We need a robot arm for loading small CNC lathes and mills: six axes, with two parallel gripper units on its wrist, so it can take the finished part out and put the next blank in on one visit. The customers are job shops that run unattended at night. We plan 3,000 a year. It's a mid-priced product: cost matters, but a stopped machine costs the customer more.

Reach is 901 mm to the wrist centre. The wrist carries 6.7 kg including the tool. The heaviest single part is 3 kg, and blank and finished part together weigh up to 4.2 kg. Parts run from 20 to 100 mm across, without buying new fingers. Grip is 550 N at 6 bar. A quarter turn from table to machine should take under a second; the table may stand beside the machine or opposite it. It has to repeat within ±0.03 mm. If power or air fails, the arm must stay up and the part must stay gripped. It should also blow chips off the chuck. Coolant splashes everywhere, so IP65. Cables and hoses shouldn't hang outside, where they catch on the door. Two people have to lift it in: 65 kg at most with the tool. The cell gives us a 230 mm square pad with four M10 on a 246 mm circle and two 8 mm pins; connections go out at the back. The tool flange is ISO 9409-1-31.5 with M5 threads, because some customers bring their own tools. The 230 V drives and safety logic sit in our existing cabinet.

We have our own mills, lathes, grinding, sheet metal, welding, paint and assembly. Outside we can get any kind of casting, forging, moulding, extrusion, gears, rubber parts, circuit boards and plating.

# The design

## What the loads ask for

The worst pose is the arm stretched out level with both parts gripped. I estimate the upper arm at 13 kg, the forearm with two drives at 9, the wrist at 5.3, the swing head at 1.7 and, from the volumes of its parts, the tool at 2.42. The parts hang 192 mm in front of axis 5.

Axis 2 then holds 9.81 × (13 × 0.23 + 9 × 0.54 + 5.3 × 0.79 + 1.7 × 0.91 + 2.42 × 1.02 + 4.2 × 1.07) = 202 N m. The same sum gives 71 N m at axis 3 and about 12 N m at axes 4 and 5. One 3 kg part, 98 mm off the tool axis, loads axis 6 with 2.9 N m.

Link lengths follow from the reach: 25 + 455 + √(420² + 25²) = 901 mm.

## Where the arm could have gone another way

| Choice | Taken | Alternative | Why it loses |
|---|---|---|---|
| Two grippers | 90° apart, each 45° off the tool axis | Back to back on a 40 mm block | The grippers take 2 × (20 + 107) = 254 mm along the spindle, and whatever sticks out of the second one adds to it. In the V the second part points off at 90° |
| Drives of axes 1 to 4 | Frameless motor and hollow strain wave reducer in one cartridge | Housed servomotor with gearbox | A housed 900 W motor with brake is typically 150 mm long before its gear. The shoulder is 138.5 mm between faces |
| Upper arm | Fork | One cheek | Axis 1's peak of 304 N m tilts the shoulder joint. Two supports about 160 mm apart take it as 1.9 kN each; one cheek leaves it all to the reducer's bearing |
| Motor 6 | Behind the wrist fork | In the swing head | Reducer and motor take 26 + 86 = 112 mm, and the head has 60 + 39 = 99 mm inside. It would have to grow, and the motor's leads would twist through 240° in the pivot |

## Torque, axis by axis

| Axis | Holds, N m | Rated / peak, N m | Brake at the joint, N m |
|---|---|---|---|
| 1 | none | 118 / 304 | 256 |
| 2 | 202 | 215 / 333 | 3.2 × 100 = 320 |
| 3 | 71 | 92 / 137 | 120 |
| 4 | 12 | 23 / 67 | 48 |
| 5 | 12 | 17 / 43 | 28 |
| 6 | 2.9 | 6.9 / 18 | 17.5 |

Axis 2 gets 2.9 N m × 100 × 0.75 = 217 N m from its motor and is rated at 215, so it has only 6% in hand when stretched. Stretched inertia about axis 1 is about 17 kg m². At peak torque that is 18 rad/s², or 0.6 s for a quarter turn, before the motor's own inertia.

Strain wave gears have almost no backlash, which ±0.03 mm needs. Their crossed roller bearings carry the links directly.

## A fork that closes round its joints

Column and forearm each have a hollow trunnion that stands 17 mm out on the side away from the drive. A one-piece fork could not pass over it. So one cheek is cast with the box between the cheeks, and the other slides on from the side. It centres on its bearings and is bolted with four M8. Two 8 mm dowel holes are then reamed through both castings, which stay a pair from then on.

## A wrist driven from behind

Two 100 W motors lie behind the fork. Each drives a 5M belt on 112.5 mm centres. One belt turns the axis 5 reducer. The other turns a shaft through the pivot, and mitre gears pass its motion to axis 6. Axis 6 therefore turns when axis 5 moves, and the controller has to correct for it.

## Holding the part

An oval piston, 32 × 53 mm, fits the 42 mm wide gripper body. Its area is 1,476 mm², or 1,398 on the rod side: 838 N closing at 6 bar. A hardened wedge with 45° hooks turns 8 mm of piston travel into 8 mm at each jaw. The 550 N grip needs 66% efficiency from wedge and guides.

At a finger's tip, 275 N tilts the jaw with 275 × 72 mm = 20 N m. Three ribs a side carry this. The wedge's slope cuts the lower ones short, so they bear on 37 to 46 mm of guide when closed and 29 to 38 mm when open.

The rails have threads every 6 mm. That is less than the 8 mm stroke, so no diameter is left out. The fingers close on anything from 14 to 121 mm. Each has a V of 155° along its face, because flat oily faces hold a bar with only 55 N, and a heavy part can pull with 129 N. Bars of up to 100 mm lie on the flanks of the V.

The tool may weigh 6.7 − 4.2 = 2.5 kg. With a full adapter disc, blind pockets in the bracket, rails that reach the gripper's middle and flat fingers it would weigh 2.65 kg. So the disc is 80 mm across only in a 4 mm rim before the nose ring and 50 mm beyond it, the bracket's pockets run right through, and the rails start 15 mm from the middle. That saves 99, 61 and 56 g, and the V in the fingers another 13 g, which leaves 2.42 kg.

Non-return valves in the wrist keep the air in the cylinder if the supply fails. A torn hose beyond them would still drop the part, so each gripper's closing port needs a pilot-operated non-return valve of its own, with a hand vent, because it holds 6 bar even when the hose is off. How the opening air reaches its pilot port, and how its body passes the wrist, has still to be worked out. A nozzle with a 3 mm bore on the tool axis is there to blow the chuck clean.

## Pieces and how they are made

At 3,000 a year a permanent mould pays. Milled from solid, the column would start as a 203 × 194 × 292 mm billet of 31 kg.

| Pieces | Material | Process | What it asks of the shape |
|---|---|---|---|
| Base, column, upper arm, support cheek, arm covers, forearm, wrist housing, swing head | A356 | Gravity die cast, milled | Draft, walls of mostly 6 to 8 mm, 2.5 mm stock on machined faces |
| Two wrist belt covers | A380 | Pressure die cast | 2.8 mm general wall |
| Motor housings, cable tubes, nose ring, adapter disc | 6061 | Turned | Round profiles |
| Rotor shafts, bevel shaft | C45 | Turned | Seats stepped from the ends |
| Tool flange | Stainless 303 | Turned, drilled | ISO pattern |
| Bevel hub | 7075 | Turned | Both bearing seats on one axis |
| Gripper housing | 7075 | Milled, guide broached, anodised | Guide open at both ends |
| Wedge hooks | 42CrMo4 | Milled, hardened, ground | Open slots |
| Base jaws | 42CrMo4 | Investment cast, milled, hardened, ground | Stock on the ribs |
| Rails; fingers, lids, pistons, bracket | 7075; 6061 | Milled, anodised except the pistons | Cutter radii inside |
| Motor, bottom and connector plates, service covers | Steel, stainless, aluminium sheet | Laser-cut | Flat |
| End caps, clamps, sensor blocks | PA6-GF30 | Moulded | Draft, cored walls |
| Gaskets | Foam | Die-cut | 1.5 mm, squeezed to 1 mm |

Reducers, motors, brakes, resolvers, bearings, seals, belts, mitre gears, valves, connectors and screws are bought.

## Leads through the joints

Twelve leads and hoses rise through a 26 mm bore in axis 1 and fill about half of it. Two end at motor 2. The other ten leave the column by its trunnion, run under the far arm cover and enter the forearm by its trunnion. Six go on through a 17 mm bore in axis 4.

From the wrist to the tool, five hoses and two sensor leads have to follow axes 5 and 6. They run outside, through a recoil coil between two clamps. Bringing them inside takes a larger wrist and head, with a way past the mitre gears and through axis 6, whose shaft is now solid. Would the buyer rather accept a closed sleeve over the lines from wrist to grippers, which stretches with the coil, if it passes the door in a trial?

## Building and servicing it

Drive cartridges are tested on the bench and slid into their castings. The order is base, column, upper arm, forearm, support cheek, wrist, swing head, belts, harness, covers, tool. Plugs are reached through the base's bottom plate (with the arm off its pad), the column's cap, and one service cover each on forearm and wrist. The resolver board draws out with the connector plate; whether a hand then reaches motor 1's plugs has to be tried.

## Check against the brief

| Target | Verdict |
|---|---|
| 901 mm reach | Met |
| 6.7 kg at the wrist, 3 kg a part, 4.2 kg together | Not shown: 2.42 + 4.2 = 6.62 kg without the gripper valves, with the tool's mass estimated. The two valves may add 0.08 kg; the 6% in hand at axis 2 is to be checked with weighed links, and tool or links lightened if either runs over |
| Parts of 20 to 100 mm | Met: 14 to 121 mm |
| 550 N grip | To be tested; the piston gives 838 N |
| Quarter turn under 1 s | To be tested; estimate 0.6 s. Not shown with heavy parts: stretched out, even 0.9 s takes all that oily fingers hold |
| Table beside or opposite | Met: axis 1 turns 340° |
| ±0.03 mm | To be tested, once the play of axis 6's mitre gears is worked out at the part |
| Arm stays up without power | Met: every brake exceeds its static load |
| Grip without air | Missed if a hose tears; otherwise to be tested for leakage |
| Blowing chips | To be tested |
| IP65 | To be tested |
| Nothing hanging outside | Missed at the wrist: seven lines run outside |
| 65 kg | Met: 55 + 2.42 = 57.4 kg, with the tool's mass estimated |
| 230 mm pad, bolts and pins | Met for foot and bolts, 209 mm square; the connector box overhangs the pad by 31 mm at the back, or 60 mm with its sockets. The buyer has to confirm that room, and pins 60 mm ahead of axis 1 and 92 mm to each side |
| ISO flange | Met: seven M5 and a 5 mm pin on a 31.5 mm circle, 40 mm spigot, 20 mm bore |
| 230 V from the cabinet | Motors are wound for it; whether the drives there give 13 A peak and take the resolver board's signals must be checked |
| 3,000 a year, mid price | Processes suit the volume; not costed, which is due before release |
| Unattended nights | Not shown: the life of reducers, belts, leads and hoses has to be worked out for a shop's cycle |

Still open:

- Motors 1 to 4 give rated torque only up to 3,000 rpm, while top speeds need up to 6,000. Their heating over a real cycle has to be worked out, axis 2 first.
- At full stretch and 360°/s a 3 kg part pulls with 3 × 6.28² × 1.09 = 129 N. Two flat oily faces at a friction of 0.1 hold 55 N. The V in the fingers holds a bar sideways with 550 × tan 12.5° = 122 N before any friction, but along its own axis a smooth bar can still slide at about 56 N, so heavy parts need a slower move. A quarter turn in 0.9 s peaks at 2 × 1.57 / 0.9 = 3.5 rad/s and pulls with 3 × 3.5² × 1.09 = 40 N. With 25 N from speeding up and 29 N of weight, all three at right angles, that makes up to √(40² + 25² + 29²) = 55 N along the bar, so nothing is in hand. To stay under a second, the arm must turn folded in or the finger faces must grip better. Every arm therefore ships with a speed limit for heavy parts, which keeps the pull, weight and all axes counted, well below what the fingers hold on oily bars in a pull test. That test has still to set it.
- The stop pins of axes 1 to 3 take an overrun at set-up speed only. From full speed the controller must brake first. That has to be a safety-rated limit on position and speed in the cabinet's safety logic; whether the existing logic offers one, and can rely on one resolver an axis and a single board that reads them all, must be checked.
- Near the ends of axis 5 the tool cannot turn all the way round without meeting the wrist's lugs, and gripper valves taller than today's air elbows would meet the wrist itself. The controller must bar those poses, and be given the valves' size once they are chosen.

The model below has no gripper valves yet, and its tool lines run outside. No arm goes out before those valves, the speed limit for heavy parts and the safety limit are in, and the lines outside are settled with the buyer.

design.py (build123d, millimetres) builds the pieces and their assembly, and ends with product, the parts list, where each made piece names the folder of its shop programs. Its other words: bodies: what moves as one, the first standing still; joins: how the copies of a body hold; joints: a tree, each at 0 in the pose drawn; stops: copies that meet at the end of a range; loops: pins that close a linkage; couples: gears, screws, belts and cables; cables: drawn only; order: each copy with the way it comes from, and how far; show: about six seconds of the product at work; stands: false if it is held, hung or bolted down; mounted: what a wall, door or bench holds; along: threaded on before the wire is fixed; yearly: how many are made in a year; spec: the ratings, loads, sizes and flows of such a product; drives: what moves each axis; tools: tool points with their payload; unit: two parts of one bought reducer or screw; tolerances: datums, sizes and fits that matter, by piece. Part 1 of 5:

FILE: design.py
"""Six-axis machine-tending robot, 901 mm reach, with two wedge-hook grippers on one bracket."""

import math
from bisect import bisect
from collections import namedtuple
from functools import cache
from itertools import accumulate

from build123d import *


# ---------------------------------------------------------------- axes
SHOULDER_X, SHOULDER_Z = 25, 400
UPPER_ARM, ELBOW_OFFSET, FOREARM, FLANGE_X = 455, 25, 420, 90
POSE = {1: 0, 2: -135, 3: 91, 4: 0, 5: 89, 6: 0}
RANGE = {1: (-170, 170), 2: (-190, 45), 3: (-120, 156), 4: (-185, 185), 5: (-120, 120), 6: (-350, 350)}
SPEED = {1: 360, 2: 300, 3: 360, 4: 450, 5: 450, 6: 540}
RATIO = {1: 80, 2: 100, 3: 80, 4: 80, 5: 80, 6: 50}

# Each link has x along it and y along its pivot; the drives are on the +y side, the harness on the -y side.
BASE = Rot(0, 0, 180)
COLUMN = BASE * Rot(0, 0, POSE[1])
ARM = COLUMN * Pos(SHOULDER_X, 0, SHOULDER_Z) * Rot(0, POSE[2], 0)
FORE = ARM * Pos(UPPER_ARM, 0, 0) * Rot(0, POSE[3], 0)
WRIST = FORE * Pos(FOREARM, 0, ELBOW_OFFSET) * Rot(POSE[4], 0, 0)
HEAD = WRIST * Rot(0, POSE[5], 0)
TOOL = HEAD * Rot(POSE[6], 0, 0)
HALF_TURN = Rot(180, 0, 0)

# Screws are class 12.9 (stainless ones A2-70). Every thread takes thread lock, which also seals those that go through a wall.
# Machined joint faces that have no gasket take liquid sealant.
# Seals, trunnions, and the grippers' pistons, wedges and jaw guides are put together with lithium grease NLGI 2.
# The mitre gears run in synthetic gear grease NLGI 1, which fills a third of their chamber in the swing head.
STOCK, SPOT_STOCK = 2.5, 1  # on the machined faces of castings, and on their spot faces
DRAFT, MOULD_DRAFT, SHUT_OFF = (math.tan(math.radians(angle)) for angle in (1.5, 1, 3))  # of castings, of mouldings, and where steel shuts on steel
GASKET, GASKET_GAP, PAD_D = 1.5, 1, 8  # closed-cell foam, free and squeezed; it lies in a recess, or round the pads on which a cover stands
LEAD_IN, BEARING_FIT, BEARING_SLIP = 0.5, 0.02, 0.03  # of a joint's second bearing one ring is pressed and the other slides
PITCH = {2.5: 0.45, 3: 0.5, 4: 0.7, 5: 0.8, 6: 1, 8: 1.25, 10: 1.5, 16: 1.5}
CLEARANCE = {2.5: 2.9, 3: 3.4, 4: 4.5, 5: 5.5, 6: 6.6, 8: 9}
CAP_HEAD = {2.5: 4.5, 3: 5.5, 4: 7, 5: 8.5, 6: 10, 8: 13}
HEX_KEY = {2.5: 2, 3: 2.5, 4: 3, 5: 4, 6: 5, 8: 6}


# ---------------------------------------------------------------- modelling helpers
# A way is "+x", "-y" and so on; places across it are (y, z), (x, z) or (x, y).
def spot(way, at, level):
    u, v = at
    return Vector(*{"x": (level, u, v), "y": (u, level, v), "z": (u, v, level)}[way[-1]])


def sense(way):
    return -1 if way[0] == "-" else 1


def facing(way, level, at=(0, 0)):
    """The plane at that level whose normal points the given way."""
    return Plane(spot(way, at, level), x_dir=spot(way, (1, 0), 0), z_dir=spot(way, (0, 0), sense(way)))


def across(axis, level):
    """The sketch plane at that level along an axis."""
    return {"x": Plane.YZ.offset(level), "y": Plane.XZ.offset(-level), "z": Plane.XY.offset(level)}[axis]


def polar(radius, angle, centre=(0, 0)):
    return centre[0] + radius * math.cos(math.radians(angle)), centre[1] + radius * math.sin(math.radians(angle))


def circle_of(pcd, count, start=0, centre=(0, 0)):
    return [polar(pcd / 2, start + 360 * k / count, centre) for k in range(count)]


def corners_of(u, v, centre=(0, 0)):
    return [(centre[0] + a * u, centre[1] + b * v) for a, b in ((1, 1), (-1, 1), (-1, -1), (1, -1))]


def rod(axis, d, start, end, at=(0, 0)):
    return Solid.make_cylinder(d / 2, abs(end - start), facing("+" + axis, min(start, end), at))


def block(xs, ys, zs):
    return Solid.make_box(*(abs(b - a) for a, b in (xs, ys, zs)), Plane((min(xs), min(ys), min(zs))))


def chamfered(profile):
    """A list of (diameter, level); a third number breaks that corner."""
    points = []
    for k, (d, level, *size) in enumerate(profile):
        if not size:
            points.append((d, level))
            continue
        for other in (profile[k - 1], profile[(k + 1) % len(profile)]):
            share = size[0] / math.hypot((other[0] - d) / 2, other[1] - level)
            points.append((d + (other[0] - d) * share, level + (other[1] - level) * share))
    return points


def turned(axis, profile, at=(0, 0)):
    """A solid of revolution from its closed profile of (diameter, level)."""
    wire = Wire.make_polygon([spot(axis, (at[0] + d / 2, at[1]), level) for d, level in chamfered(profile)])
    return Solid.revolve(Face(wire), 360, Axis(spot(axis, at, 0), spot(axis, (0, 0), 1)))


def hub(axis, steps, at=(0, 0)):
    """A full solid of revolution from its outline of (diameter, level)."""
    return turned(axis, [(0, steps[0][1]), *steps, (0, steps[-1][1])], at)


def boss(axis, d, root, top, at=(0, 0)):
    """A cast boss, d across at its top."""
    return hub(axis, [(d + 3 * DRAFT * abs(top - root), root), (d, top)], at)


def rounded_hub(axis, corners, at=(0, 0)):
    """A full solid of revolution from its outline of (diameter, level, radius of that corner)."""
    plane = Plane(spot(axis, at, 0), x_dir=spot(axis, (1, 0), 0), z_dir=spot(axis, (1, 0), 0).cross(spot(axis, (0, 0), 1)))
    wire = outline([(0, corners[0][1], 0), *((d / 2, level, r) for d, level, r in corners), (0, corners[-1][1], 0)])
    return Solid.revolve(Face(plane * wire), 360, Axis(plane.origin, plane.y_dir))


def outline(points, radius=0):
    """A closed wire through corners, which a radius (or a corner's third number) rounds."""
    edges, ends = [], []
    for k, (u, v, *own) in enumerate(points):
        here, r = Vector(u, v), own[0] if own else radius
        back, on = ((Vector(*points[j % len(points)][:2]) - here).normalized() for j in (k - 1, k + 1))
        half = math.radians(back.get_angle(on)) / 2
        ends.append((here + back * r / math.tan(half), here + on * r / math.tan(half)))
        edges.append(r and Edge.make_three_point_arc(ends[-1][0], here + (back + on).normalized() * r * (1 / math.sin(half) - 1), ends[-1][1]))
    lines = [Edge.make_line(a[1], b[0]) for a, b in zip(ends, ends[1:] + ends[:1])]
    return Wire([edge for pair in zip(edges, lines) for edge in pair if edge])


def both_sides(half):
    """The outline through these corners and their mirror images."""
    return outline(half + [(-x, *rest) for x, *rest in half[::-1]])


def oblong(width, height, radius=0, centre=(0, 0)):
    return outline(corners_of(width / 2, height / 2, centre), radius)


def between(us, vs, radius=0, grow=0):
    """An oblong from its two ranges."""
    return oblong(us[1] - us[0] + 2 * grow, vs[1] - vs[0] + 2 * grow, radius, (sum(us) / 2, sum(vs) / 2))


def prism(axis, wire, start, end):
    return Solid.extrude(Face(across(axis, start) * wire), spot(axis, (0, 0), end - start))


def stacked(axis, levels):
    """A ruled loft through (level, wire): a drafted or bevelled body."""
    return Solid.make_loft([across(axis, level) * wire for level, wire in levels], ruled=True)


def drafted(axis, shape, start, end, slope):
    """shape(grow) gives the outline, which grows by that slope from start to end."""
    return stacked(axis, [(start, shape(0)), (end, shape(slope * abs(end - start)))])


def flowing(axis, levels):
    """A smooth loft through (level, wire)."""
    return Solid.make_loft([across(axis, level) * wire for level, wire in levels])


def evenly(rows, count):
    """Rows at even steps, on curves through the given ones that never overshoot them."""
    steps = [math.hypot(b[0] - a[0], max(abs(v - u) for u, v in zip(a[1:], b[1:]))) for a, b in zip(rows, rows[1:])]
    rates = [[(v - u) / h for u, v in zip(a, b)] for a, b, h in zip(rows, rows[1:], steps)]
    slopes = [rates[0], *([2 * p * q / (p + q) if p * q > 0 else 0 for p, q in zip(a, b)] for a, b in zip(rates, rates[1:])), rates[-1]]
    marks, out = [0, *accumulate(steps)], []
    for s in (marks[-1] * i / (count - 1) for i in range(count)):
        k = min(bisect(marks, s) - 1, len(steps) - 1)
        t, h = (s - marks[k]) / steps[k], steps[k]
        out.append([(1 + 2 * t) * (1 - t) ** 2 * a + t * (1 - t) ** 2 * h * p + t * t * (3 - 2 * t) * b + t * t * (t - 1) * h * q
                    for a, b, p, q in zip(rows[k], rows[k + 1], slopes[k], slopes[k + 1])])
    return out


def barrel_square(low, high, half, side, crown):
    """Four convex arcs between creases: the section of forearm and wrist."""
    middle = (low + high) / 2
    ring = [(half, low), (half + side, middle), (half, high), (0, high + crown), (-half, high), (-half - side, middle), (-half, low), (0, low - crown), (half, low)]
    return Wire([Edge.make_three_point_arc(*ring[k:k + 3]) for k in range(0, 8, 2)])


def squircle(back, front, half, power):
    """A superellipse in two halves, which meet with draft on the parting at y = 0."""
    middle, reach, edges = (back + front) / 2, (front - back) / 2, []
    for side in (1, -1):
        turns = [math.pi * k / 12 for k in range(13)]
        radii = [(abs(math.cos(t)) ** power + abs(math.sin(t)) ** power) ** (-1 / power) for t in turns]
        points = [Vector(middle + (reach - DRAFT * half * r * math.sin(t)) * r * math.cos(t), side * half * r * math.sin(t)) for t, r in zip(turns, radii)]
        edges.append(Edge.make_spline(points, [Vector(-DRAFT, side), Vector(-DRAFT, -side)], parameters=turns))
    return Wire(edges)


def tapped_hole(way, level, at, d, engaged):
    """A blind thread entered from that side: tapped two pitches past the screw, drilled two more."""
    down, pitch = -sense(way), PITCH[d]
    thread, core = level + down * (engaged + 2 * pitch), level + down * (engaged + 4 * pitch)
    drill = round(d - pitch + 0.001, 1)
    return hub(way[-1], [(d, level), (d, thread), (drill, thread), (drill, core)], at)


class Screws(namedtuple("Screws", "way seat at d length grip head", defaults=["ISO4762"])):
    """A screwed joint: the side that the screws come from, the level under their heads, their places, size and clamped length."""

    @property
    def size(self):
        return f"{self.head} M{self.d:g}x{self.length:g}"

    @property
    def joint_face(self):
        return self.seat - sense(self.way) * self.grip

    def holes(self):
        return [rod(self.way[-1], CLEARANCE[self.d], self.seat + sense(self.way) * 0.5, self.joint_face - sense(self.way) * 0.5, at) for at in self.at]

    def counterbores(self, depth, d=None):
        return [rod(self.way[-1], d or CAP_HEAD[self.d] + 1, self.seat, self.seat + sense(self.way) * depth, at) for at in self.at]

    def countersinks(self):
        return [hub(self.way[-1], [(2.24 * self.d, self.seat), (self.d, self.seat - sense(self.way) * 0.62 * self.d)], at) for at in self.at]

    def threads(self, through=None):
        if through:
            return [rod(self.way[-1], self.d, self.joint_face, self.joint_face - sense(self.way) * through, at) for at in self.at]
        return [tapped_hole(self.way, self.joint_face, at, self.d, self.length - self.grip) for at in self.at]

    def listed(self, depth):
        """The threads of a bought part that takes these screws."""
        return [thread(False, self.d, spot(self.way, at, self.joint_face), spot(self.way, at, self.joint_face - sense(self.way) * depth)) for at in self.at]

    def placed(self, *frames):
        screw = make_screw(self.head, self.d, self.length)
        return [frame * facing(self.way, self.seat, at).location * screw for frame in frames for at in self.at]


def thread(male, d, start, end, pitch=None):
    return {"male": male, "d": d, "pitch": pitch or PITCH[d], "from": [round(c, 3) for c in start], "to": [round(c, 3) for c in end]}


def cut(*groups):
    """Takes solids, or lists of them, away from the part being built."""
    for group in groups:
        add(group, mode=Mode.SUBTRACT)


def hexagon(flats):
    return outline(circle_of(flats / math.cos(math.radians(30)), 6))


# ---------------------------------------------------------------- standard parts
@cache
def make_screw(head, d, length):
    tip = [(d, -length + 0.6 * PITCH[d]), (d - 1.2 * PITCH[d], -length)]
    top, key, steps = {
        "ISO4762": (d, HEX_KEY[d], [(CAP_HEAD[d] - 0.2 * d, d), (CAP_HEAD[d], 0.9 * d), (CAP_HEAD[d], 0), (d, 0)]),
        "ISO7380": (0.55 * d, 0.63 * d, [(0.9 * d, 0.55 * d), (1.5 * d, 0.35 * d), (1.9 * d, 0.08 * d), (1.9 * d, 0), (d, 0)]),
        "ISO10642": (0, 0.62 * d, [(2.24 * d, 0), (d, -0.62 * d)]),
        "ISO4026": (0, 0.5 * d, [(d, 0)]),
    }[head]
    with BuildPart() as screw:
        add(hub("z", steps + tip))
        cut(prism("z", hexagon(key), top - 0.45 * d, top))
    return screw.part


@cache
def make_bearing_ring(size, inner):
    bore, outside, width = size
    split, (near, far) = bore + 0.32 * (outside - bore), (0.3 * width, 0.7 * width)
    race = split - 0.12 * (outside - bore)
    with BuildPart() as ring:
        if inner:
            add(turned("z", [(bore, 0, 0.3), (split, 0), (split, near), (race, near), (race, far), (split, far), (split, width), (bore, width, 0.3)]))
        else:  # with both seals, and the balls as one ridge in the inner ring's race
            land = outside - 0.3 * (outside - bore)
            add(turned("z", [(split + 0.3, 0.3), (land, 0.3), (land, 0), (outside, 0, 0.3), (outside, width, 0.3), (land, width), (land, width - 0.3), (split + 0.3, width - 0.3),
                             (split + 0.3, far - 0.1), (race + 0.3, far - 0.1), (race + 0.3, near + 0.1), (split + 0.3, near + 0.1)]))
    return ring.part


@cache
def make_lip_seal(shaft, outside, width):
    with BuildPart() as seal:
        add(turned("z", [(outside, 0), (outside, width), (shaft + 1, width), (shaft - 0.2, 0.35 * width), (shaft + 1.6, 0.2 * width),
                         (shaft + 2.6, width - 1.2), (outside - 2, width - 1.2), (outside - 2, 0)]))
    return seal.part


SUPPORT_SEAL_W, SLEEVE_WALL, SLEEVE_L, SLEEVE_FIT = 5, 1, 6.5, 0.09


def make_wear_sleeve(track):
    """The hard track of a lip seal on a cast trunnion."""
    with BuildPart() as sleeve:
        add(turned("z", [(track - 2 * SLEEVE_WALL, 0, 0.2), (track, 0), (track, SLEEVE_L, 0.5), (track - 2 * SLEEVE_WALL, SLEEVE_L)]))
    return sleeve.part


@cache
def make_dowel(d, length):
    with BuildPart() as pin:
        add(hub("z", [(d, 0, 0.1 * d), (d, length, 0.1 * d)]))
    return pin.part


@cache
def make_o_ring(bore, cord):
    with BuildPart() as ring:
        Torus((bore + cord) / 2, cord / 2)
    return ring.part


STUD, NUT_H, EYE_T, EYE_L = (4, 12), 3.2, 0.8, 18.3


def make_stud():
    """Self-clinching: its head lies flush in the sheet and closes the hole."""
    with BuildPart() as stud:
        add(hub("z", [(STUD[0], 0), (STUD[0], STUD[1], 0.45)]))
    return stud.part


def make_nut():
    with BuildPart() as nut:
        add(prism("z", hexagon(7), 0, NUT_H))
        cut(rod("z", STUD[0], 0, NUT_H))
    return nut.part


def make_earth_lug():
    """Ring terminal M4; the wire leaves along x."""
    with BuildPart() as lug:
        add([rod("z", 8.5, 0, EYE_T), block((0, 8), (-1.7, 1.7), (0, EYE_T)), rod("x", 4.9, 7.8, EYE_L, (0, 2))])
        cut(rod("z", 4.3, 0, EYE_T), rod("x", 3.2, 12, EYE_L, (0, 2)))
    return lug.part


MOTOR_LUG_L, MOTOR_LUG_Z = 11, 1.7


def make_motor_lug():
    """Ring terminal DIN 46234 3-1; the wire leaves along x."""
    with BuildPart() as lug:
        add([rod("z", 6, 0, EYE_T), block((0, 6.2), (-1, 1), (0, EYE_T)), rod("x", 3.2, 6, MOTOR_LUG_L, (0, MOTOR_LUG_Z))])
        cut(rod("z", 3.2, 0, EYE_T), rod("x", 1.6, 7, MOTOR_LUG_L, (0, MOTOR_LUG_Z)))
    return lug.part


def make_ring_gasket(outside, inside):
    with BuildPart() as gasket:
        add(prism("z", outside, 0, GASKET))
        cut(prism("z", inside, 0, GASKET))
    return gasket.part


def make_gauge_cartridge():
    """Guides the probe of the dial gauge that sets a joint's zero; a slotted cap closes it."""
    with BuildPart() as cartridge:
        add(hub("z", [(6, -6, 0.5), (6, 0), (10, 0), (10, 3), (12, 3), (12, 9, 0.8)]))
        cut(block((-4.5, 4.5), (-0.6, 0.6), (7.5, 9)), rod("z", 3, -6, 6))
    return cartridge.part


NOTCH_DEPTH, NOTCH_L = 1.5, 18


def gauge_notch(frame):
    """A V along x of that frame, in the link that passes under a gauge cartridge; the probe finds its bottom."""
    return frame * stacked("z", [(level, oblong(NOTCH_L + width, width, width / 2 - 0.02)) for level, width in ((0.05 - NOTCH_DEPTH, 0.1), (1, 2 * NOTCH_DEPTH + 2))])


def notch_place(level, radius, angle, centre=(0, 0)):
    """On a face that looks to +y, pointing at the joint's axis."""
    return facing("+y", level, polar(radius, angle, centre)).location * Rot(0, 0, -angle)


def make_gauge_pin():
    with BuildPart() as pin:
        add(hub("z", [(4, -5, 0.4), (4, 0), (8.5, 0), (8.5, 4, 0.8)]))
    return pin.part


STOP_PIN_D, STOP_PIN_H, STOP_THREAD = 16, 9, (10, 12)


def make_stop_pin():
    """A steel stud in a polyurethane sleeve"""
    with BuildPart() as pin:
        add(hub("z", [(STOP_THREAD[0], -STOP_THREAD[1], 0.9), (STOP_THREAD[0], 0), (STOP_PIN_D, 0), (STOP_PIN_D, STOP_PIN_H, 0.8)]))
        cut(prism("z", hexagon(6), STOP_PIN_H - 5, STOP_PIN_H))
    return pin.part


def groove_outline(radius, first, last, centre=(0, 0)):
    """The arc in which a stop pin runs from one angle to the other, with a degree to spare."""
    half, middle = STOP_PIN_D / 2 + 0.5, (first + last) / 2
    a, b = first - 0.5, last + 0.5
    at = lambda r, angle: polar(r, angle, centre)
    return Wire([Edge.make_three_point_arc(at(radius + half, a), at(radius + half, middle), at(radius + half, b)),
                 Edge.make_three_point_arc(at(radius + half, b), polar(half, b + 90, at(radius, b)), at(radius - half, b)),
                 Edge.make_three_point_arc(at(radius - half, b), at(radius - half, middle), at(radius - half, a)),
                 Edge.make_three_point_arc(at(radius - half, a), polar(half, a - 90, at(radius, a)), at(radius + half, a))])


# ---------------------------------------------------------------- service covers
# One lies on the far side of the forearm and one on top of the wrist, over the motors' plugs. z = 0 is the seat.
SERVICE_COVER, SERVICE_T, SERVICE_WINDOW, SERVICE_LAND = (96, 66), 3, (76, 40), 4
SERVICE_SCREWS = Screws("+z", SERVICE_T, [(x, y) for x in (-40, 0, 40) for y in (-27.5, 27.5)], 3, 8, SERVICE_T, "ISO10642")


def service_window(grow=0):
    return oblong(SERVICE_WINDOW[0] + 2 * grow, SERVICE_WINDOW[1] + 2 * grow, 8 + grow)


def service_cuts(frame, wall):
    return [frame * solid for solid in (prism("z", service_window(), -wall, 0), prism("z", service_window(SERVICE_LAND), -GASKET_GAP, 0), *SERVICE_SCREWS.threads())]


def make_service_cover(countersunk=True):
    with BuildPart() as cover:
        with BuildSketch():
            RectangleRounded(*SERVICE_COVER, 8)
            with Locations(SERVICE_SCREWS.at):
                Circle(CLEARANCE[SERVICE_SCREWS.d] / 2, mode=Mode.SUBTRACT)
        extrude(amount=SERVICE_T)
        if countersunk:
            cut(SERVICE_SCREWS.countersinks())
    return cover.part


def make_service_gasket():
    return make_ring_gasket(service_window(SERVICE_LAND - 0.2), service_window(0.2))


# ---------------------------------------------------------------- plugs
# Each motor has a keyed power plug (phases, earth and brake) and a feedback plug (resolver and thermistor). z = 0 is the socket's face; the lead leaves along y.
Plug = namedtuple("Plug", "width x poles")
POWER_PLUG, FEEDBACK_PLUG = Plug(9.6, -7.2, 6), Plug(12.6, 5.6, 8)
PLUGS = (POWER_PLUG, FEEDBACK_PLUG)
TONGUE, TONGUE_L, PLUG_PLAY, PLUG_BACK, PLUG_TOP = 7.2, 5.8, 0.1, 7, 9
LATCH, LATCH_W, LATCH_BARB = (-5.4, -4.5), 3, 0.5
SOCKET_W, SOCKET_SPAN, SOCKET_DEPTH, SOCKET_EAR = 27, (-7, 5), 7.5, (1.2, 1.5)  # the ears: how far they stand out, and how thick


def tongue_outline(plug, play=0):
    x, y = plug.width / 2 + play, TONGUE / 2 + play
    return outline([(x, -y), (x, y - 1.5), (x - 1.5, y), (-x, y), (-x, -y)])


def make_plug(plug):
    outer, inner = LATCH
    with BuildPart() as body:
        add([prism("z", tongue_outline(plug), -TONGUE_L, 0), block((-plug.width / 2 - 0.6, plug.width / 2 + 0.6), (-TONGUE / 2, PLUG_BACK), (0, PLUG_TOP))])
        add(prism("x", outline([(0, PLUG_TOP), (outer, PLUG_TOP), (outer, -2.2), (outer - LATCH_BARB, -2.2), (outer, -4.4), (inner, -4.4), (inner, PLUG_TOP - 2), (0, PLUG_TOP - 2)]),
                  -LATCH_W / 2, LATCH_W / 2))
    return body.part


def plug_cavities(frame):
    half = (-LATCH_W / 2 - 0.3, LATCH_W / 2 + 0.3)
    return [frame * Pos(plug.x, 0, 0) * solid for plug in PLUGS for solid in (
        prism("z", tongue_outline(plug, PLUG_PLAY), -TONGUE_L - 0.2, 0), block(half, (LATCH[0] - PLUG_PLAY, 0), (-5, 0)), block(half, (LATCH[0] - LATCH_BARB - 0.2, 0), (-5, -2.1)))]


def socket_body(play=0):
    half, span, (ear, ear_t) = SOCKET_W / 2 + play, (SOCKET_SPAN[0] - play, SOCKET_SPAN[1] + play), SOCKET_EAR
    return [block((-half, half), span, (-SOCKET_DEPTH, 0)), block((-half - ear, half + ear), span, (-SOCKET_DEPTH - play, ear_t - SOCKET_DEPTH + play))]


def make_drive_socket():
    with BuildPart() as socket:
        add(socket_body())
        cut(plug_cavities(Location()))
    return socket.part


# ---------------------------------------------------------------- drives
# A reducer's flange seats on z = 0, its output looks to +z and its motor hangs below. Each comes greased and sealed, with O-rings for both joint faces.
# All are of the high-torque series; that of axis 2 is filled with oil, for its 5000 rpm.
# Sizes 32 and 25 are catalogue units. Size 20 is ordered with a longer output ring and a wider input end, sizes 17 and 14 with a solid input shaft.
Reducer = namedtuple("Reducer", "size od thick pcd count screw length body depth out_z out_d out_pcd out_count out_screw out_length bore shaft collar seal seal_w")
R32 = Reducer(32, 147, 11, 132, 12, 5, 20, 115, 32.5, 25, 97, 72, 12, 5, 16, 36, 44, 62, 127, 5)
R25 = Reducer(25, 115, 9, 102, 12, 4, 16, 90, 27.5, 21, 76, 57, 12, 4, 16, 29, 35, 44, 100, 5)
R20 = Reducer(20, 95, 8, 84, 12, 3, 14, 74, 25.5, 22, 62, 46, 8, 4, 16, 21, 26, 38, 84, 5)
R17 = Reducer(17, 80, 6, 72, 8, 3, 12, 62, 4, 24, 50, 36, 8, 4, 12, 0, 16, 20, 70, 4)  # goes in output first
R14 = Reducer(14, 71, 5, 64, 8, 3, 10, 57, 26, 10, 52, 46.5, 8, 3, 10, 0, 16, 20, 64, 5)
OUTPUT_WALL = {32: 9, 25: 9, 20: 9, 17: 6, 14: 4.5}  # what the output screws clamp
OUTPUT_PILOT, COLLAR_T = 2, 2

# Stators have catalogue diameters and are wound for 230 V; they give 2.9, 1.55 and 0.72 N m up to 3000 rpm, and reach 6000 rpm. The rotors are bored to suit the shafts.
Motor = namedtuple("Motor", "watts od stack overhang gap_d rim rotor_bore input_d input_pcd input_screw mount_pcd mount_screw bearing shaft_bore brake_pcd")
MOTOR = {R32: Motor(900, 85, 28, 5.5, 63, 2.2, 36, 54, 45, 4, 101, 4, (35, 47, 7), 30, 68),
         R25: Motor(480, 70, 22, 5, 51, 2, 28, 42, 35.5, 3, 82.5, 3, (25, 37, 7), 18, 56),
         R20: Motor(220, 50, 24, 4, 35, 1.6, 26, 40, 32.5, 3, 64, 3, (25, 37, 7), 21, 45)}
AIR_GAP, END_WALL, BRAKE_L, RESOLVER_L, RESOLVER_FLANGE = 0.6, 9, 14, 10, 6
BEARING_FLOAT = 1  # the reducer locates the rotor shaft; the rear bearing slides in the housing, that far clear of the brake
BRAKE_PILOT, RESOLVER_PILOT, PILOT_PLAY = 2, 1.5, 0.02  # the housing centres the brake, and the brake the resolver
DRIVE_FLAT, SHAFT_SHORT, SPLINES = 1, 1, 12  # two flats, that far under the bearing seat, turn the brake's hub; the shaft ends short of the cap
DISC_SPAN, DISC_GAP = (-5.1, -2.1), 0.1  # the friction disc, from the brake's front, as it runs free
END_CAP_WALL, END_CAP_T, END_CAP_PLAY, TIE_POST = 2, 3, 0.3, (8, 4, 10)  # the post: across, along the tie, high
TUBE_TAIL = {R32: 2, R20: 10}  # beyond the cap
LEAD_HOLE = 5.5  # motor, brake and resolver leads run in one channel to the drive's socket
EARTH_FLAT = 0.5  # the bare seat of the earth lug, that far under the housing's waist
WRIST_SHAFT, SHAFT_FLAT = 8, 0.5
INPUT_LENGTH = {R17: 12, R14: 23}  # of the solid input shafts
Levels = namedtuple("Levels", "back input stack_front stack_rear wall end brake tail")


def levels(r):
    """Stations along a cartridge, from the reducer's back to the resolver."""
    m, front = MOTOR[r], -r.depth - 16
    wall = front - m.stack - m.overhang - 1.5
    return Levels(-r.depth, -r.depth - 7, front, front - m.stack, wall, wall - END_WALL, wall - END_WALL - BRAKE_L, wall - END_WALL - BRAKE_L - RESOLVER_L)


def flange_screws(r):
    at = circle_of(r.pcd, r.count, 180 / r.count)
    return Screws("-z", 0, at, r.screw, r.length, r.thick) if r is R17 else Screws("+z", r.thick, at, r.screw, r.length, r.thick)


def output_screws(r):
    return Screws("+z", r.out_z + OUTPUT_WALL[r.size], circle_of(r.out_pcd, r.out_count, 180 / r.out_count), r.out_screw, r.out_length, OUTPUT_WALL[r.size])


def shaft_screws(r):
    return Screws("-z", levels(r).input - 4, circle_of(MOTOR[r].input_pcd, 6), MOTOR[r].input_screw, 8, 4)


def housing_screws(r):
    return Screws("-z", levels(r).back - 5, circle_of(MOTOR[r].mount_pcd, 4, 45), MOTOR[r].mount_screw, 12, 5)


def brake_screws(r):
    return Screws("-z", levels(r).brake - RESOLVER_FLANGE, circle_of(MOTOR[r].brake_pcd, 3), 3, 25, BRAKE_L + RESOLVER_FLANGE)


def end_cap_screws(r):
    return Screws("-z", levels(r).tail - END_CAP_T, circle_of(MOTOR[r].brake_pcd, 2, 90), 3, 8, END_CAP_T, "ISO10642")


def brake_d(r):
    return MOTOR[r].brake_pcd + 7


def waist_d(r):
    return MOTOR[r].od + 6


def earth_level(r):
    """Of the earth screw, and of the floor of the notch by which its lead leaves the channel."""
    return levels(r).end + END_WALL / 2


def motor_earth_screw(r):
    return Screws("-y", EARTH_FLAT - waist_d(r) / 2 - EYE_T, [(0, earth_level(r))], 3, 5, EYE_T)


def motor_lug_place(r):
    return facing("-y", motor_earth_screw(r).joint_face, (0, earth_level(r))).location * Rot(0, 0, 180)


def lead_hole(r, start, end):
    return rod("z", LEAD_HOLE, start, end, (-MOTOR[r].brake_pcd / 2, 0))


def lead_channel(r, start, end):
    return [lead_hole(r, start, end), block((-brake_d(r), -MOTOR[r].brake_pcd / 2), (-LEAD_HOLE / 2, LEAD_HOLE / 2), (start, end))]


def socket_place(r):
    """Beside the brake, over the leads' channel; the plugs' leads leave toward the rear."""
    return facing("-x", -brake_d(r) / 2 - END_CAP_PLAY - SOCKET_DEPTH, (0, levels(r).end - BRAKE_PILOT - END_CAP_PLAY + SOCKET_SPAN[0])).location


def flat_level(r):
    return MOTOR[r].bearing[0] / 2 - DRIVE_FLAT


def resolver_screw_z(r):
    return (levels(r).brake + levels(r).tail + SHAFT_SHORT) / 2


def seal_level(r):
    return r.out_z - OUTPUT_PILOT - r.seal_w


def seat_cuts(r, frame, depth):
    """In the link that holds a reducer: its pilot bore and the flange threads."""
    bore = hub("z", [(r.body + 2 * LEAD_IN, 0), (r.body, -LEAD_IN), (r.body, -depth)])
    return [frame * solid for solid in (bore, *flange_screws(r).threads())]


def output_cuts(r, frame, face):
    """In the link that a reducer turns: seal seat, pilot and screw holes, from the face at that level."""
    floor = r.out_z - OUTPUT_PILOT
    recess = hub("z", [(r.seal + 2 * LEAD_IN, face), (r.seal, face + LEAD_IN), (r.seal, floor), (r.out_d + 2 * LEAD_IN, floor), (r.out_d, floor + LEAD_IN), (r.out_d, r.out_z)])
    return [frame * solid for solid in (recess, *output_screws(r).holes())]


@cache
def make_reducer_housing(r):
    top, spigot = r.out_z - OUTPUT_PILOT - 0.5, MOTOR[r].od - 0.02 if r in MOTOR else 0
    back = [(r.shaft + 0.6, -r.depth - 2), (spigot, -r.depth - 2, 0.5), (spigot, -r.depth)] if spigot else [(r.shaft + 0.6, -r.depth)]
    with BuildPart() as housing:
        add(turned("z", [*back, (r.body - PILOT_PLAY, -r.depth, 0.8), (r.body - PILOT_PLAY, 0), (r.od, 0), (r.od, r.thick), (r.body - 0.04, r.thick),
                         (r.body - 0.04, top, 0.5), (r.out_d + 0.6, top), (r.out_d + 0.6, 2), (r.shaft + 0.6, 2)]))
        cut([rod("z", CLEARANCE[r.screw], 0, r.thick, at) for at in flange_screws(r).at])
        if spigot:
            cut(housing_screws(r).threads(through=9))
    return housing.part


@cache
def make_reducer_output(r):
    floor = r.out_z - COLLAR_T
    with BuildPart() as output:  # the inner ring of the crossed roller bearing
        add(turned("z", [(r.shaft + 0.6, 2.3), (r.out_d - PILOT_PLAY, 2.3), (r.out_d - PILOT_PLAY, r.out_z, 0.4), (r.collar, r.out_z), (r.collar, floor), (r.shaft + 0.6, floor)]))
        cut(output_screws(r).threads(through=r.out_length - OUTPUT_WALL[r.size] + 1.5))
    return output.part


@cache
def make_reducer_input(r):
    top = r.out_z - COLLAR_T - 1
    with BuildPart() as shaft:  # carries the wave generator
        if r in MOTOR:
            end, d = levels(r).input, MOTOR[r].input_d - 0.02
            add(turned("z", [(r.bore, end), (d, end, 0.4), (d, end + 4.6), (r.shaft, end + 4.6), (r.shaft, top), (r.bore, top)]))
            cut(shaft_screws(r).threads(through=4.6))
        else:
            end = -r.depth - INPUT_LENGTH[r]
            add(hub("z", [(WRIST_SHAFT - 0.02, end, 0.4), (WRIST_SHAFT - 0.02, end + 11), (r.shaft, end + 11), (r.shaft, top)]))
            cut(block((WRIST_SHAFT / 2 - SHAFT_FLAT, WRIST_SHAFT), (-4, 4), (end, end + 10.5)))
    return shaft.part


def motor_housing_profile(r):
    m, z = MOTOR[r], levels(r)
    seat, waist, room = m.bearing[1], waist_d(r), m.od - 2 * m.rim
    return [(seat, z.end, 0.3), (brake_d(r), z.end), (brake_d(r), z.end - BRAKE_PILOT, 0.3), (waist, z.end - BRAKE_PILOT, 0.5), (waist, z.back - 5), (r.body - 1, z.back - 5, LEAD_IN), (r.body - 1, z.back, LEAD_IN), (m.od + 0.04, z.back, LEAD_IN),
            (m.od + 0.04, z.stack_rear), (room, z.stack_rear), (room, z.wall), (seat, z.wall)]


@cache
def make_motor_housing(r):
    rear, earth = levels(r).end - BRAKE_PILOT, motor_earth_screw(r)
    with BuildPart() as housing:
        add(turned("z", motor_housing_profile(r)))
        cut([rod("z", CLEARANCE[MOTOR[r].mount_screw], levels(r).back - 5, levels(r).back, at) for at in housing_screws(r).at])
        cut(brake_screws(r).threads(), lead_hole(r, levels(r).end, levels(r).wall))
        cut(lead_channel(r, rear, earth_level(r)), block((-10, 10), (earth.joint_face - 2, earth.joint_face), (rear, levels(r).wall)), earth.threads())
    return housing.part


def rotor_shaft_profile(r):
    """Seats from the front: pilot, rotor, bearing, brake hub, resolver rotor."""
    m, z = MOTOR[r], levels(r)
    neck, seat, shoulder = m.input_pcd - CAP_HEAD[m.input_screw] - 0.2, m.bearing[0], z.end + BEARING_FLOAT + m.bearing[2]
    return [(m.shaft_bore, z.tail + SHAFT_SHORT), (seat - 1.04, z.tail + SHAFT_SHORT, 0.3), (seat - 1.04, z.brake), (seat - 0.5, z.brake), (seat - 0.5, z.end), (seat + 0.01, z.end),
            (seat + 0.01, shoulder), (m.rotor_bore - 0.04, shoulder), (m.rotor_bore - 0.04, z.stack_front), (neck, z.stack_front), (neck, z.input - 4),
            (m.input_d + 4, z.input - 4, 0.3), (m.input_d + 4, z.input + 2.5, 0.3), (m.input_d, z.input + 2.5, 0.4), (m.input_d, z.input), (m.shaft_bore, z.input, 0.3)]


@cache
def make_rotor_shaft(r):
    with BuildPart() as shaft:
        add(turned("z", rotor_shaft_profile(r)))
        cut([rod("z", CLEARANCE[MOTOR[r].input_screw], levels(r).input - 4, levels(r).input, at) for at in shaft_screws(r).at])
        cut([block((side * flat_level(r), side * 30), (-15, 15), (levels(r).tail, levels(r).end)) for side in (1, -1)])
    return shaft.part


def ring(bore, outside, start, end):
    return turned("z", [(bore, start), (outside, start), (outside, end), (bore, end)])


@cache
def make_stator(r):
    m, z = MOTOR[r], levels(r)
    with BuildPart() as stator:
        add(ring(m.gap_d, m.od, z.stack_rear, z.stack_front))
        add(ring(m.gap_d + 4, m.od - 2 * m.rim - 2, z.stack_rear - m.overhang, z.stack_front + m.overhang))  # potted end windings
    return stator.part


@cache
def make_rotor(r):
    m, z = MOTOR[r], levels(r)
    with BuildPart() as rotor:
        add(ring(m.rotor_bore, m.gap_d - 2 * AIR_GAP, z.stack_rear, z.stack_front))
        with Locations((0, 0, z.stack_front - m.stack / 2)), PolarLocations(m.gap_d / 2 - AIR_GAP, 10):
            Box(3, 1, m.stack, mode=Mode.SUBTRACT)  # between the magnets
    return rotor.part


@cache
def make_brake_body(r):
    m, z = MOTOR[r], levels(r)
    bore, room, pilot = m.bearing[0] + 7, m.brake_pcd - 7, m.brake_pcd - 8
    armature, plate = z.end + DISC_SPAN[0] - DISC_GAP, z.end + DISC_SPAN[1] + DISC_GAP
    with BuildPart() as body:  # friction plate, armature and coil
        add(turned("z", [(bore, z.end), (brake_d(r) - PILOT_PLAY, z.end, 0.3), (brake_d(r) - PILOT_PLAY, z.brake), (pilot, z.brake, 0.3), (pilot, z.brake + RESOLVER_PILOT + 0.3),
                         (bore, z.brake + RESOLVER_PILOT + 0.3), (bore, armature), (room, armature), (room, plate), (bore, plate)]))
        cut(brake_screws(r).holes(), lead_channel(r, z.brake, z.end))
    return body.part


def spline_teeth(r, start, end, play=0):
    root = MOTOR[r].bearing[0] / 2 + 1.5
    tooth = block((root - 0.5, root + 1.4 + play), (-1.5 - play, 1.5 + play), (start, end))
    return [rod("z", 2 * (root + play), start, end), *(Rot(0, 0, 360 * k / SPLINES) * tooth for k in range(SPLINES))]


@cache
def make_brake_hub(r):
    m, z = MOTOR[r], levels(r)
    with BuildPart() as brake_hub:  # stands on the shaft's two flats, between their ends and the resolver's rotor
        add(spline_teeth(r, z.brake, z.end))
        with BuildPart(mode=Mode.SUBTRACT):
            add(rod("z", m.bearing[0] - 0.47, z.brake, z.end))
            add(block((-flat_level(r) - 0.015, flat_level(r) + 0.015), (-30, 30), (z.brake, z.end)), mode=Mode.INTERSECT)
    return brake_hub.part


@cache
def make_brake_disc(r):
    span = [levels(r).end + z for z in DISC_SPAN]
    with BuildPart() as disc:  # slides on the hub's splines, so the armature presses it on to the plate
        add(rod("z", MOTOR[r].brake_pcd - 8, *span))
        cut(spline_teeth(r, *span, 0.04))
    return disc.part


@cache
def make_resolver_stator(r):
    m, z = MOTOR[r], levels(r)
    bore, pilot = m.bearing[0] + 6.6, m.brake_pcd - 8 - PILOT_PLAY
    with BuildPart() as stator:
        add(turned("z", [(bore, z.brake + RESOLVER_PILOT), (pilot, z.brake + RESOLVER_PILOT, 0.3), (pilot, z.brake), (brake_d(r), z.brake), (brake_d(r), z.tail, 0.3), (bore, z.tail)]))
        cut(brake_screws(r).holes(), brake_screws(r).counterbores(RESOLVER_L, 6), end_cap_screws(r).threads(), lead_channel(r, z.brake - RESOLVER_FLANGE, z.brake))
    return stator.part


@cache
def make_resolver_rotor(r):
    seat = MOTOR[r].bearing[0]
    with BuildPart() as rotor:
        add(ring(seat - 1.02, seat + 6, levels(r).tail + SHAFT_SHORT, levels(r).brake))
        cut(rod("x", 3, 0, seat, (0, resolver_screw_z(r))))
    return rotor.part


def end_cap_levels(r):
    """Its floor's outside, the floor of the socket's slot, and its mouth."""
    mouth = levels(r).end - BRAKE_PILOT - END_CAP_PLAY
    return levels(r).tail - END_CAP_T, mouth - SOCKET_SPAN[1] + SOCKET_SPAN[0] - 0.2, mouth


def tie_posts(r, harness):
    return [Pos(*polar(brake_d(r) / 2 - 7, harness + 47 * side), end_cap_levels(r)[0]) * Rot(0, 0, harness) for side in (1, -1) if harness is not None]


def end_cap_outer(r, harness):
    (back, slot, mouth), bore, (across_, along, high) = end_cap_levels(r), brake_d(r) / 2 + END_CAP_PLAY, TIE_POST
    half, outside = SOCKET_W / 2 + SOCKET_EAR[0] + 1.6, 2 * (bore + END_CAP_WALL)
    with BuildPart() as outer:
        add(hub("z", [(outside, back, 1), (outside + 2 * MOULD_DRAFT * (mouth - back), mouth)]))
        add(drafted("z", lambda grow: between((-bore - 4.8 - grow, 6 - bore), (-half - grow / 3, half + grow / 3), 1.2), slot - END_CAP_WALL, mouth, SHUT_OFF))
        add([post * drafted("z", lambda grow: oblong(across_ + 2 * grow, along + 2 * grow, 0.8), -high, 0, SHUT_OFF) for post in tie_posts(r, harness)])
        cut(end_cap_screws(r).countersinks())
    return outer.part


def make_end_cap(r, harness=None):
    """Shuts in brake, resolver and shaft, and holds the socket. The cable tube passes through it, or, at the angle given, the harness is tied between two eyes."""
    (back, slot, mouth), bore, floor = end_cap_levels(r), brake_d(r) / 2 + END_CAP_PLAY, levels(r).tail
    half, (ear, ear_t) = SOCKET_W / 2 + 0.2, SOCKET_EAR
    with BuildPart() as cap:
        add(end_cap_outer(r, harness))
        cut(hub("z", [(2 * bore, floor, 0.4), (2 * (bore + MOULD_DRAFT * (mouth - floor)), mouth)]), end_cap_screws(r).holes())
        for xs, ys in (((-bore - 9, 8 - bore), (-half, half)), ((-bore - ear_t - 0.2, 0.2 - bore), (-half - ear, half + ear))):
            cut(drafted("z", lambda grow: between(xs, ys, 0, grow), slot, mouth, MOULD_DRAFT))
        if harness is None:
            cut(rod("z", MOTOR[r].shaft_bore, back, floor))
        cut([post * drafted("z", lambda grow: oblong(3.4 + 2 * grow, TIE_POST[1] + 1.4 + 2 * grow), 2.5 - TIE_POST[2], END_CAP_T, MOULD_DRAFT) for post in tie_posts(r, harness)])
    return cap.part


def tube_end(r):
    return levels(r).tail - END_CAP_T - TUBE_TAIL[r]


def cable_tube_profile(r):
    d, end, seat, top = MOTOR[r].shaft_bore - 1, tube_end(r), r.out_z - COLLAR_T, r.out_z - 0.1
    return [(d - 3, end, 0.8), (d, end, 0.3), (d, seat), (r.collar - 0.05, seat, 0.3), (r.collar - 0.05, top), (d - 3, top, 1)]


def make_cable_tube(r):
    """Keeps the harness off the spinning rotor shaft; its collar is bonded in the reducer's output."""
    with BuildPart() as tube:
        add(turned("z", cable_tube_profile(r)))
    return tube.part


BELL_D, BELL_BORE, BELL_HUB, BELL_TUBE = 64, 58, 29, MOTOR[R20].shaft_bore - 1
BELL_MOUTH, BELL_WEB, BELL_RIM = tube_end(R20) - 3, tube_end(R20) + TUBE_TAIL[R20] - 1, levels(R20).tail + 7
BELL_PROFILE = [(BELL_TUBE - 3, BELL_MOUTH, 2), (BELL_HUB, BELL_MOUTH, 1), (BELL_HUB, BELL_WEB - 2.5), (BELL_D, BELL_WEB - 2.5, 1), (BELL_D, BELL_RIM, 0.3), (BELL_BORE, BELL_RIM),
                (BELL_BORE, BELL_WEB), (BELL_TUBE + 0.04, BELL_WEB, LEAD_IN), (BELL_TUBE + 0.04, tube_end(R20)), (BELL_TUBE - 3, tube_end(R20))]
BELL_SCREW_Z = tube_end(R20) + 3
BELL_NOTCH = Plane((BELL_D / 2, 0, BELL_RIM - NOTCH_L / 2 + 2), x_dir=(0, 0, 1), z_dir=(1, 0, 0)).location


def make_gauge_bell():
    """Turns with the wrist, on the end of the cable tube, and brings the notch of axis 4 under the forearm's gauge cartridge."""
    with BuildPart() as bell:
        add(turned("z", BELL_PROFILE))
        cut(gauge_notch(BELL_NOTCH), rod("x", 3, -BELL_HUB, 0, (0, BELL_SCREW_Z)))
    return bell.part


# ---------------------------------------------------------------- base
FOOT, FOOT_T, FOOT_BOLTS, FOOT_PIN = 208, 22, circle_of(246, 4, 45), 8  # four M10 and two pins
FOOT_PINS = [(60, 92), (60, -92)]
BASE_D, BASE_TOP, BASE_WALL = 194, 191, 8
AXIS_1_SEAT = 175
DRIVE_1 = Pos(0, 0, AXIS_1_SEAT)
BOX_X, BOX_HALF, BOX_TOP, BOX_WALL = -146, 62, 154, 11
WINDOW_Z, WINDOW, CONNECTOR_PLATE, PLATE_T, GASKET_LAND = 78, (80, 104), (110, 126), 3, 4.5
BOTTOM_OPENING, BOTTOM_GASKET_D, BOTTOM_D, BOTTOM_RECESS = 144, 154, 174, 7
STOP_1_R, CLAMP_SPAN = 85, 54
DRAIN_D, DRAIN_Z = 5, AXIS_1_SEAT + 3  # two holes let coolant out of the well round the reducer's flange
CONNECTOR_SCREWS = Screws("-x", BOX_X - PLATE_T, [(y, WINDOW_Z + z) for y in (-48, 48) for z in (-56, 0, 56)], 4, 8, PLATE_T, "ISO7380")
BOTTOM_SCREWS = Screws("-z", BOTTOM_RECESS - PLATE_T, circle_of(162, 6), 4, 8, PLATE_T, "ISO7380")
Inlet = namedtuple("Inlet", "at thread flats outside inside")
MOTOR_INLET = Inlet((0, WINDOW_Z + 20), 45, 52, 26, 14)  # insert 28-21 of MIL-DTL-5015
DATA_INLET = Inlet((-22, WINDOW_Z - 22), 20, 24, 20, 12)
AIR_INLET = Inlet((22, WINDOW_Z - 22), 14, 17, 12, 14)
INLET_NUT = (-2 * PLATE_T - 4, -2 * PLATE_T)
TRAY_W, TRAY_Z, TRAY_TOP, TRAY_END, TRAY_BEND, EARTH_AT = 74, 28, 127, -12, 3, (-20, -30)
BASE_CLAMP_X = 32
BASE_CLAMP_STUDS = [(BASE_CLAMP_X, side * CLAMP_SPAN / 2) for side in (1, -1)]
BOARD, BOARD_R, BOARD_T, BOARD_HOLES, STANDOFF_H = (110, 76), 3, 1.6, corners_of(50, 33), 6
BOARD_X, BOARD_Z = -83, TRAY_Z + PLATE_T + STANDOFF_H
BOARD_SCREWS = Screws("+z", BOARD_Z + BOARD_T, [(BOARD_X + x, y) for x, y in BOARD_HOLES], 3, 5, BOARD_T)
RESOLVER_PLUGS = [(x, y) for y in (27, -27) for x in (-26, 0, 26)]  # axes 1 to 6
DATA_PLUG, PLUG_H = (-47, 0), 6


@cache
def base_outer():
    low, top = -STOCK, BASE_TOP + STOCK
    box = lambda inset: outline(corners_of(52 - inset, BOX_HALF + 3 - inset, (BOX_X + 46, 0)), 8)
    with BuildPart() as outer:
        add(stacked("z", [(low, oblong(FOOT + 1, FOOT + 1, 18)), (FOOT_T - 2, oblong(FOOT, FOOT, 17.5)), (FOOT_T, oblong(FOOT - 4, FOOT - 4, 15.5))]))
        add(hub("z", [(BASE_D + 8, 5), (BASE_D + 7.5, FOOT_T + 4), (BASE_D, top)]))
        add(stacked("z", [(low, box(0)), (BOX_TOP - 4, box(3)), (BOX_TOP, box(7))]))
    return outer.part


@cache
def base_core():
    room, ledge = BASE_D - 2 * BASE_WALL, AXIS_1_SEAT - 16
    with BuildPart() as core:
        add(hub("z", [(BOTTOM_OPENING - 4, -28), (BOTTOM_OPENING, -STOCK), (BOTTOM_OPENING, FOOT_T), (room + 7, FOOT_T + 2, 4), (room + 2, ledge - 8, 4), (R32.body - 2 * STOCK, ledge),
                      (R32.body - 2 * STOCK, AXIS_1_SEAT + STOCK), (R32.od - 2, AXIS_1_SEAT + STOCK), (R32.od - 2, BASE_TOP + STOCK), (R32.od - 6, BASE_TOP + 28)]))
        add(prism("x", outline([(side * (BOX_HALF - 10), z) for side, z in ((1, FOOT_T + 3), (1, BOX_TOP - 10), (-1, BOX_TOP - 10), (-1, FOOT_T + 3))], 8), BOX_X + BOX_WALL, -60))
        add(prism("y", between((BOX_X + BOX_WALL, -BASE_D / 2), (BASE_WALL + 2, 2 * FOOT_T), 4), 10 - BOX_HALF, BOX_HALF - 10))
    return core.part


def window_outline(grow=0, centre=(0, 0)):
    return oblong(WINDOW[0] + 2 * grow, WINDOW[1] + 2 * grow, 8 + grow, centre)


def index_mark(start, end):
    """Base and column have one each; in line, they show the zero of axis 1."""
    return block((BASE_D / 2 - 3, BASE_D / 2 + 2), (-1, 1), (start, end))


def make_base():
    with BuildPart() as base:
        add(base_outer())
        cut(base_core())
        cut(block((-160, 120), (-120, 120), (-5, 0)), rod("z", 210, BASE_TOP, BASE_TOP + 5), block((BOX_X - 10, BOX_X), (-80, 80), (-5, BOX_TOP + 5)))
        cut(rod("z", R32.od + 3, AXIS_1_SEAT, BASE_TOP), seat_cuts(R32, DRIVE_1, 20))
        cut(tapped_hole("+z", BASE_TOP, (-STOP_1_R, 0), *STOP_THREAD), index_mark(BASE_TOP - 3, BASE_TOP))
        cut(rod("z", BOTTOM_D + 2, 0, BOTTOM_RECESS), rod("z", BOTTOM_GASKET_D, 0, BOTTOM_RECESS + GASKET_GAP), BOTTOM_SCREWS.threads())
        cut([rod("z", 11, 0, FOOT_T, at) for at in FOOT_BOLTS], [rod("z", 22, FOOT_T - 1.5, FOOT_T + 1, at) for at in FOOT_BOLTS])
        cut([rod("z", FOOT_PIN, 0, 10, at) for at in FOOT_PINS], rod("y", DRAIN_D, -BASE_D, BASE_D, (0, DRAIN_Z)))
        cut([prism("x", window_outline(grow, (0, WINDOW_Z)), BOX_X, BOX_X + depth) for grow, depth in ((0, BOX_WALL + 1), (GASKET_LAND, GASKET_GAP))], CONNECTOR_SCREWS.threads())
    return base.part


def connector_holes():
    return [(y, z - WINDOW_Z) for y, z in CONNECTOR_SCREWS.at]

def inlet_holes():
    """As (place from the window's middle, diameter)."""
    return [((inlet.at[0], inlet.at[1] - WINDOW_Z), inlet.thread + 0.4) for inlet in (MOTOR_INLET, DATA_INLET, AIR_INLET)]


def make_connector_plate():
    with BuildPart() as plate:
        with BuildSketch():
            RectangleRounded(*CONNECTOR_PLATE, 7)
            with Locations(connector_holes()):
                Circle(CLEARANCE[4] / 2, mode=Mode.SUBTRACT)
            for at, d in inlet_holes():
                with Locations(at):
                    Circle(d / 2, mode=Mode.SUBTRACT)
        extrude(amount=PLATE_T)
    return plate.part


def make_connector_gasket():
    return make_ring_gasket(window_outline(GASKET_LAND - 0.2), window_outline(0.5))


def make_board_tray():
    """The sockets' nuts clamp it behind the connector plate, so the board draws out with them."""
    top, inner = TRAY_Z + PLATE_T, BOX_X + PLATE_T
    with BuildPart() as tray:
        add(prism("y", outline([(BOX_X, TRAY_TOP), (BOX_X, TRAY_Z, TRAY_BEND + PLATE_T), (TRAY_END, TRAY_Z), (TRAY_END, top), (inner, top, TRAY_BEND), (inner, TRAY_TOP)]), -TRAY_W / 2, TRAY_W / 2))
        cut([rod("x", d, BOX_X, inner, (y, WINDOW_Z + z)) for (y, z), d in inlet_holes()], rod("z", STUD[0], TRAY_Z, top, EARTH_AT))
        cut([rod("z", 3, TRAY_Z, top, at) for at in BOARD_SCREWS.at])  # M3, for the standoffs
    return tray.part


def make_bottom_plate(drilled=True):
    with BuildPart() as plate:
        with BuildSketch():
            Circle(BOTTOM_D / 2)
            with Locations(BOTTOM_SCREWS.at):
                Circle(CLEARANCE[4] / 2, mode=Mode.SUBTRACT)
        extrude(amount=PLATE_T)
        if drilled:
            with Locations((0, 0, PLATE_T)), Locations(BASE_CLAMP_STUDS):
                Hole(STUD[0] / 2)
    return plate.part


def make_bottom_gasket():
    return make_ring_gasket(Wire.make_circle(BOTTOM_GASKET_D / 2 - 0.2), Wire.make_circle(BOTTOM_OPENING / 2 + 1))


def make_inlet(inlet):
    """A keyed panel socket with a sealing ring under its collar; z = 0 is the plate's outer face."""
    with BuildPart() as socket:
        add(prism("z", hexagon(inlet.flats), 0, 4))
        add(hub("z", [(inlet.thread, -inlet.inside, 0.8), (inlet.thread, inlet.outside, 0.8)]))
        cut(rod("z", inlet.thread - 7, inlet.outside - 9, inlet.outside), block((0, inlet.thread / 2 - 2), (-1, 1), (inlet.outside - 8, inlet.outside)))
        if inlet is AIR_INLET:
            cut(rod("z", 4, -inlet.inside, inlet.outside))
    return socket.part


def make_inlet_nut(inlet):
    with BuildPart() as nut:
        add(prism("z", hexagon(inlet.flats), *INLET_NUT))
        cut(rod("z", inlet.thread, *INLET_NUT))
    return nut.part


def make_standoff():
    with BuildPart() as standoff:
        add([prism("z", hexagon(5.5), PLATE_T, PLATE_T + STANDOFF_H), hub("z", [(3, 0, 0.3), (3, PLATE_T)])])
        cut(rod("z", 3, PLATE_T + 1.5, PLATE_T + STANDOFF_H))
    return standoff.part


def make_resolver_board():
    with BuildPart() as board:
        with BuildSketch():
            RectangleRounded(*BOARD, BOARD_R)
            with Locations(BOARD_HOLES):
                Circle(1.6, mode=Mode.SUBTRACT)
        extrude(amount=BOARD_T)
    return board.part


# ---------------------------------------------------------------- column
COLUMN_FOOT, COLUMN_WALL = BASE_TOP + 1, 7
COLUMN_ROWS = [(203, -94, 94, 94, 2), (216, -92, 92, 89, 2.1), (234, -86, 88, 74, 2.4), (256, -78, 87, 63, 3), (320, -62, 91, 61, 4), (400, -51, 100, 60, 4.5)]  # z, back, front, half width, fullness
SHOULDER = (SHOULDER_X, SHOULDER_Z)
BARREL_D, AXIS_2_SEAT, FAR_FACE = 162, 70, -68.5  # column and forearm end at the same level on the harness side
DRIVE_2 = facing("+y", AXIS_2_SEAT, SHOULDER).location
SUPPORT_FACE, SUPPORT_BEARING_Y = FAR_FACE - 1.5, FAR_FACE - SLEEVE_L - 0.5  # the cheek's face, with the lip seals, and the bearings behind them
SHOULDER_BEARING, SHOULDER_SEAL = (80, 100, 10), (85, 102)
STOP_2_R, STOP_2_ANGLE = 64, 200
STOP_2 = polar(STOP_2_R, STOP_2_ANGLE, SHOULDER)
SHOULDER_GAUGE_R = 97
COLUMN_LUG = polar(SHOULDER_GAUGE_R, 270, SHOULDER)  # its notch meets the gauge of axis 2 when the arm stands upright
COLUMN_NOTCH = notch_place(AXIS_2_SEAT, SHOULDER_GAUGE_R, 270, SHOULDER)
COLUMN_TOP, HATCH, CAP_D = 484, 88, 112
CAP_SCREWS = Screws("+z", COLUMN_TOP + 3, circle_of(101, 4, 45), 4, 10, 3, "ISO7380")
CAP_RING, JACKING_HOLES = (82, 2.5), circle_of(101, 2)  # two of its own screws lift the cap against its O-ring
CAP_GROOVE = (HATCH - 4, -5.5, -2.35)  # root, from, to
CAP_PROFILE = [(0, -8), (HATCH - 0.1, -8, 1), (HATCH - 0.1, CAP_GROOVE[1]), CAP_GROOVE[:2], CAP_GROOVE[::2], (HATCH - 0.1, CAP_GROOVE[2]), (HATCH - 0.1, 0),
               (CAP_D, 0), (CAP_D, 3, 1), (90, 3), (80, 6), (0, 6)]


def column_loft(wall):
    rows = [(z + wall, back + wall, front - wall, half - wall * (1.5 if z < 250 else 1), power) for z, back, front, half, power in COLUMN_ROWS]
    return Solid.make_loft([across("z", z) * squircle(*rest) for z, *rest in evenly(rows, 12)])


@cache
def column_outer():
    near, far, end = AXIS_2_SEAT + STOCK, FAR_FACE - STOCK, SUPPORT_BEARING_Y - SHOULDER_BEARING[2] - STOCK
    with BuildPart() as outer:
        add(column_loft(0))
        add(hub("z", [(BASE_D, COLUMN_FOOT - STOCK - 1), (BASE_D, 209, 3)]))
        add(hub("y", [(SHOULDER_SEAL[0] + 3, end), (SHOULDER_SEAL[0] + 4, far), (BARREL_D - 4, far, 4), (BARREL_D, 0), (BARREL_D - 4, near, 4)], SHOULDER))
        add([rod("z", CAP_D + 2, SHOULDER_Z + 12, COLUMN_TOP + STOCK), boss("y", 12, 56, near, COLUMN_LUG)])
    return outer.part


@cache
def column_core():
    room, bore, passage = BARREL_D - 2 * COLUMN_WALL - 2, R32.body - 2 * STOCK, SHOULDER_BEARING[0] - 14
    with BuildPart() as core:
        add(column_loft(COLUMN_WALL + 1))
        add(hub("y", [(passage - 3, -110), (passage, -88), (passage, FAR_FACE + COLUMN_WALL, 3), (room, FAR_FACE + COLUMN_WALL, 6), (room, 55, 6), (bore, 55), (bore, AXIS_2_SEAT + STOCK), (bore - 3, 100)], SHOULDER))
        cut(rod("z", CAP_D + 1, COLUMN_TOP - 14, COLUMN_TOP + 10), boss("y", 22, FAR_FACE, FAR_FACE + 22, STOP_2))
        add(rod("z", HATCH - 2 * STOCK, SHOULDER_Z, COLUMN_TOP + 28))
        add(rod("z", R32.collar - 9, COLUMN_FOOT - 28, 220))
    return core.part
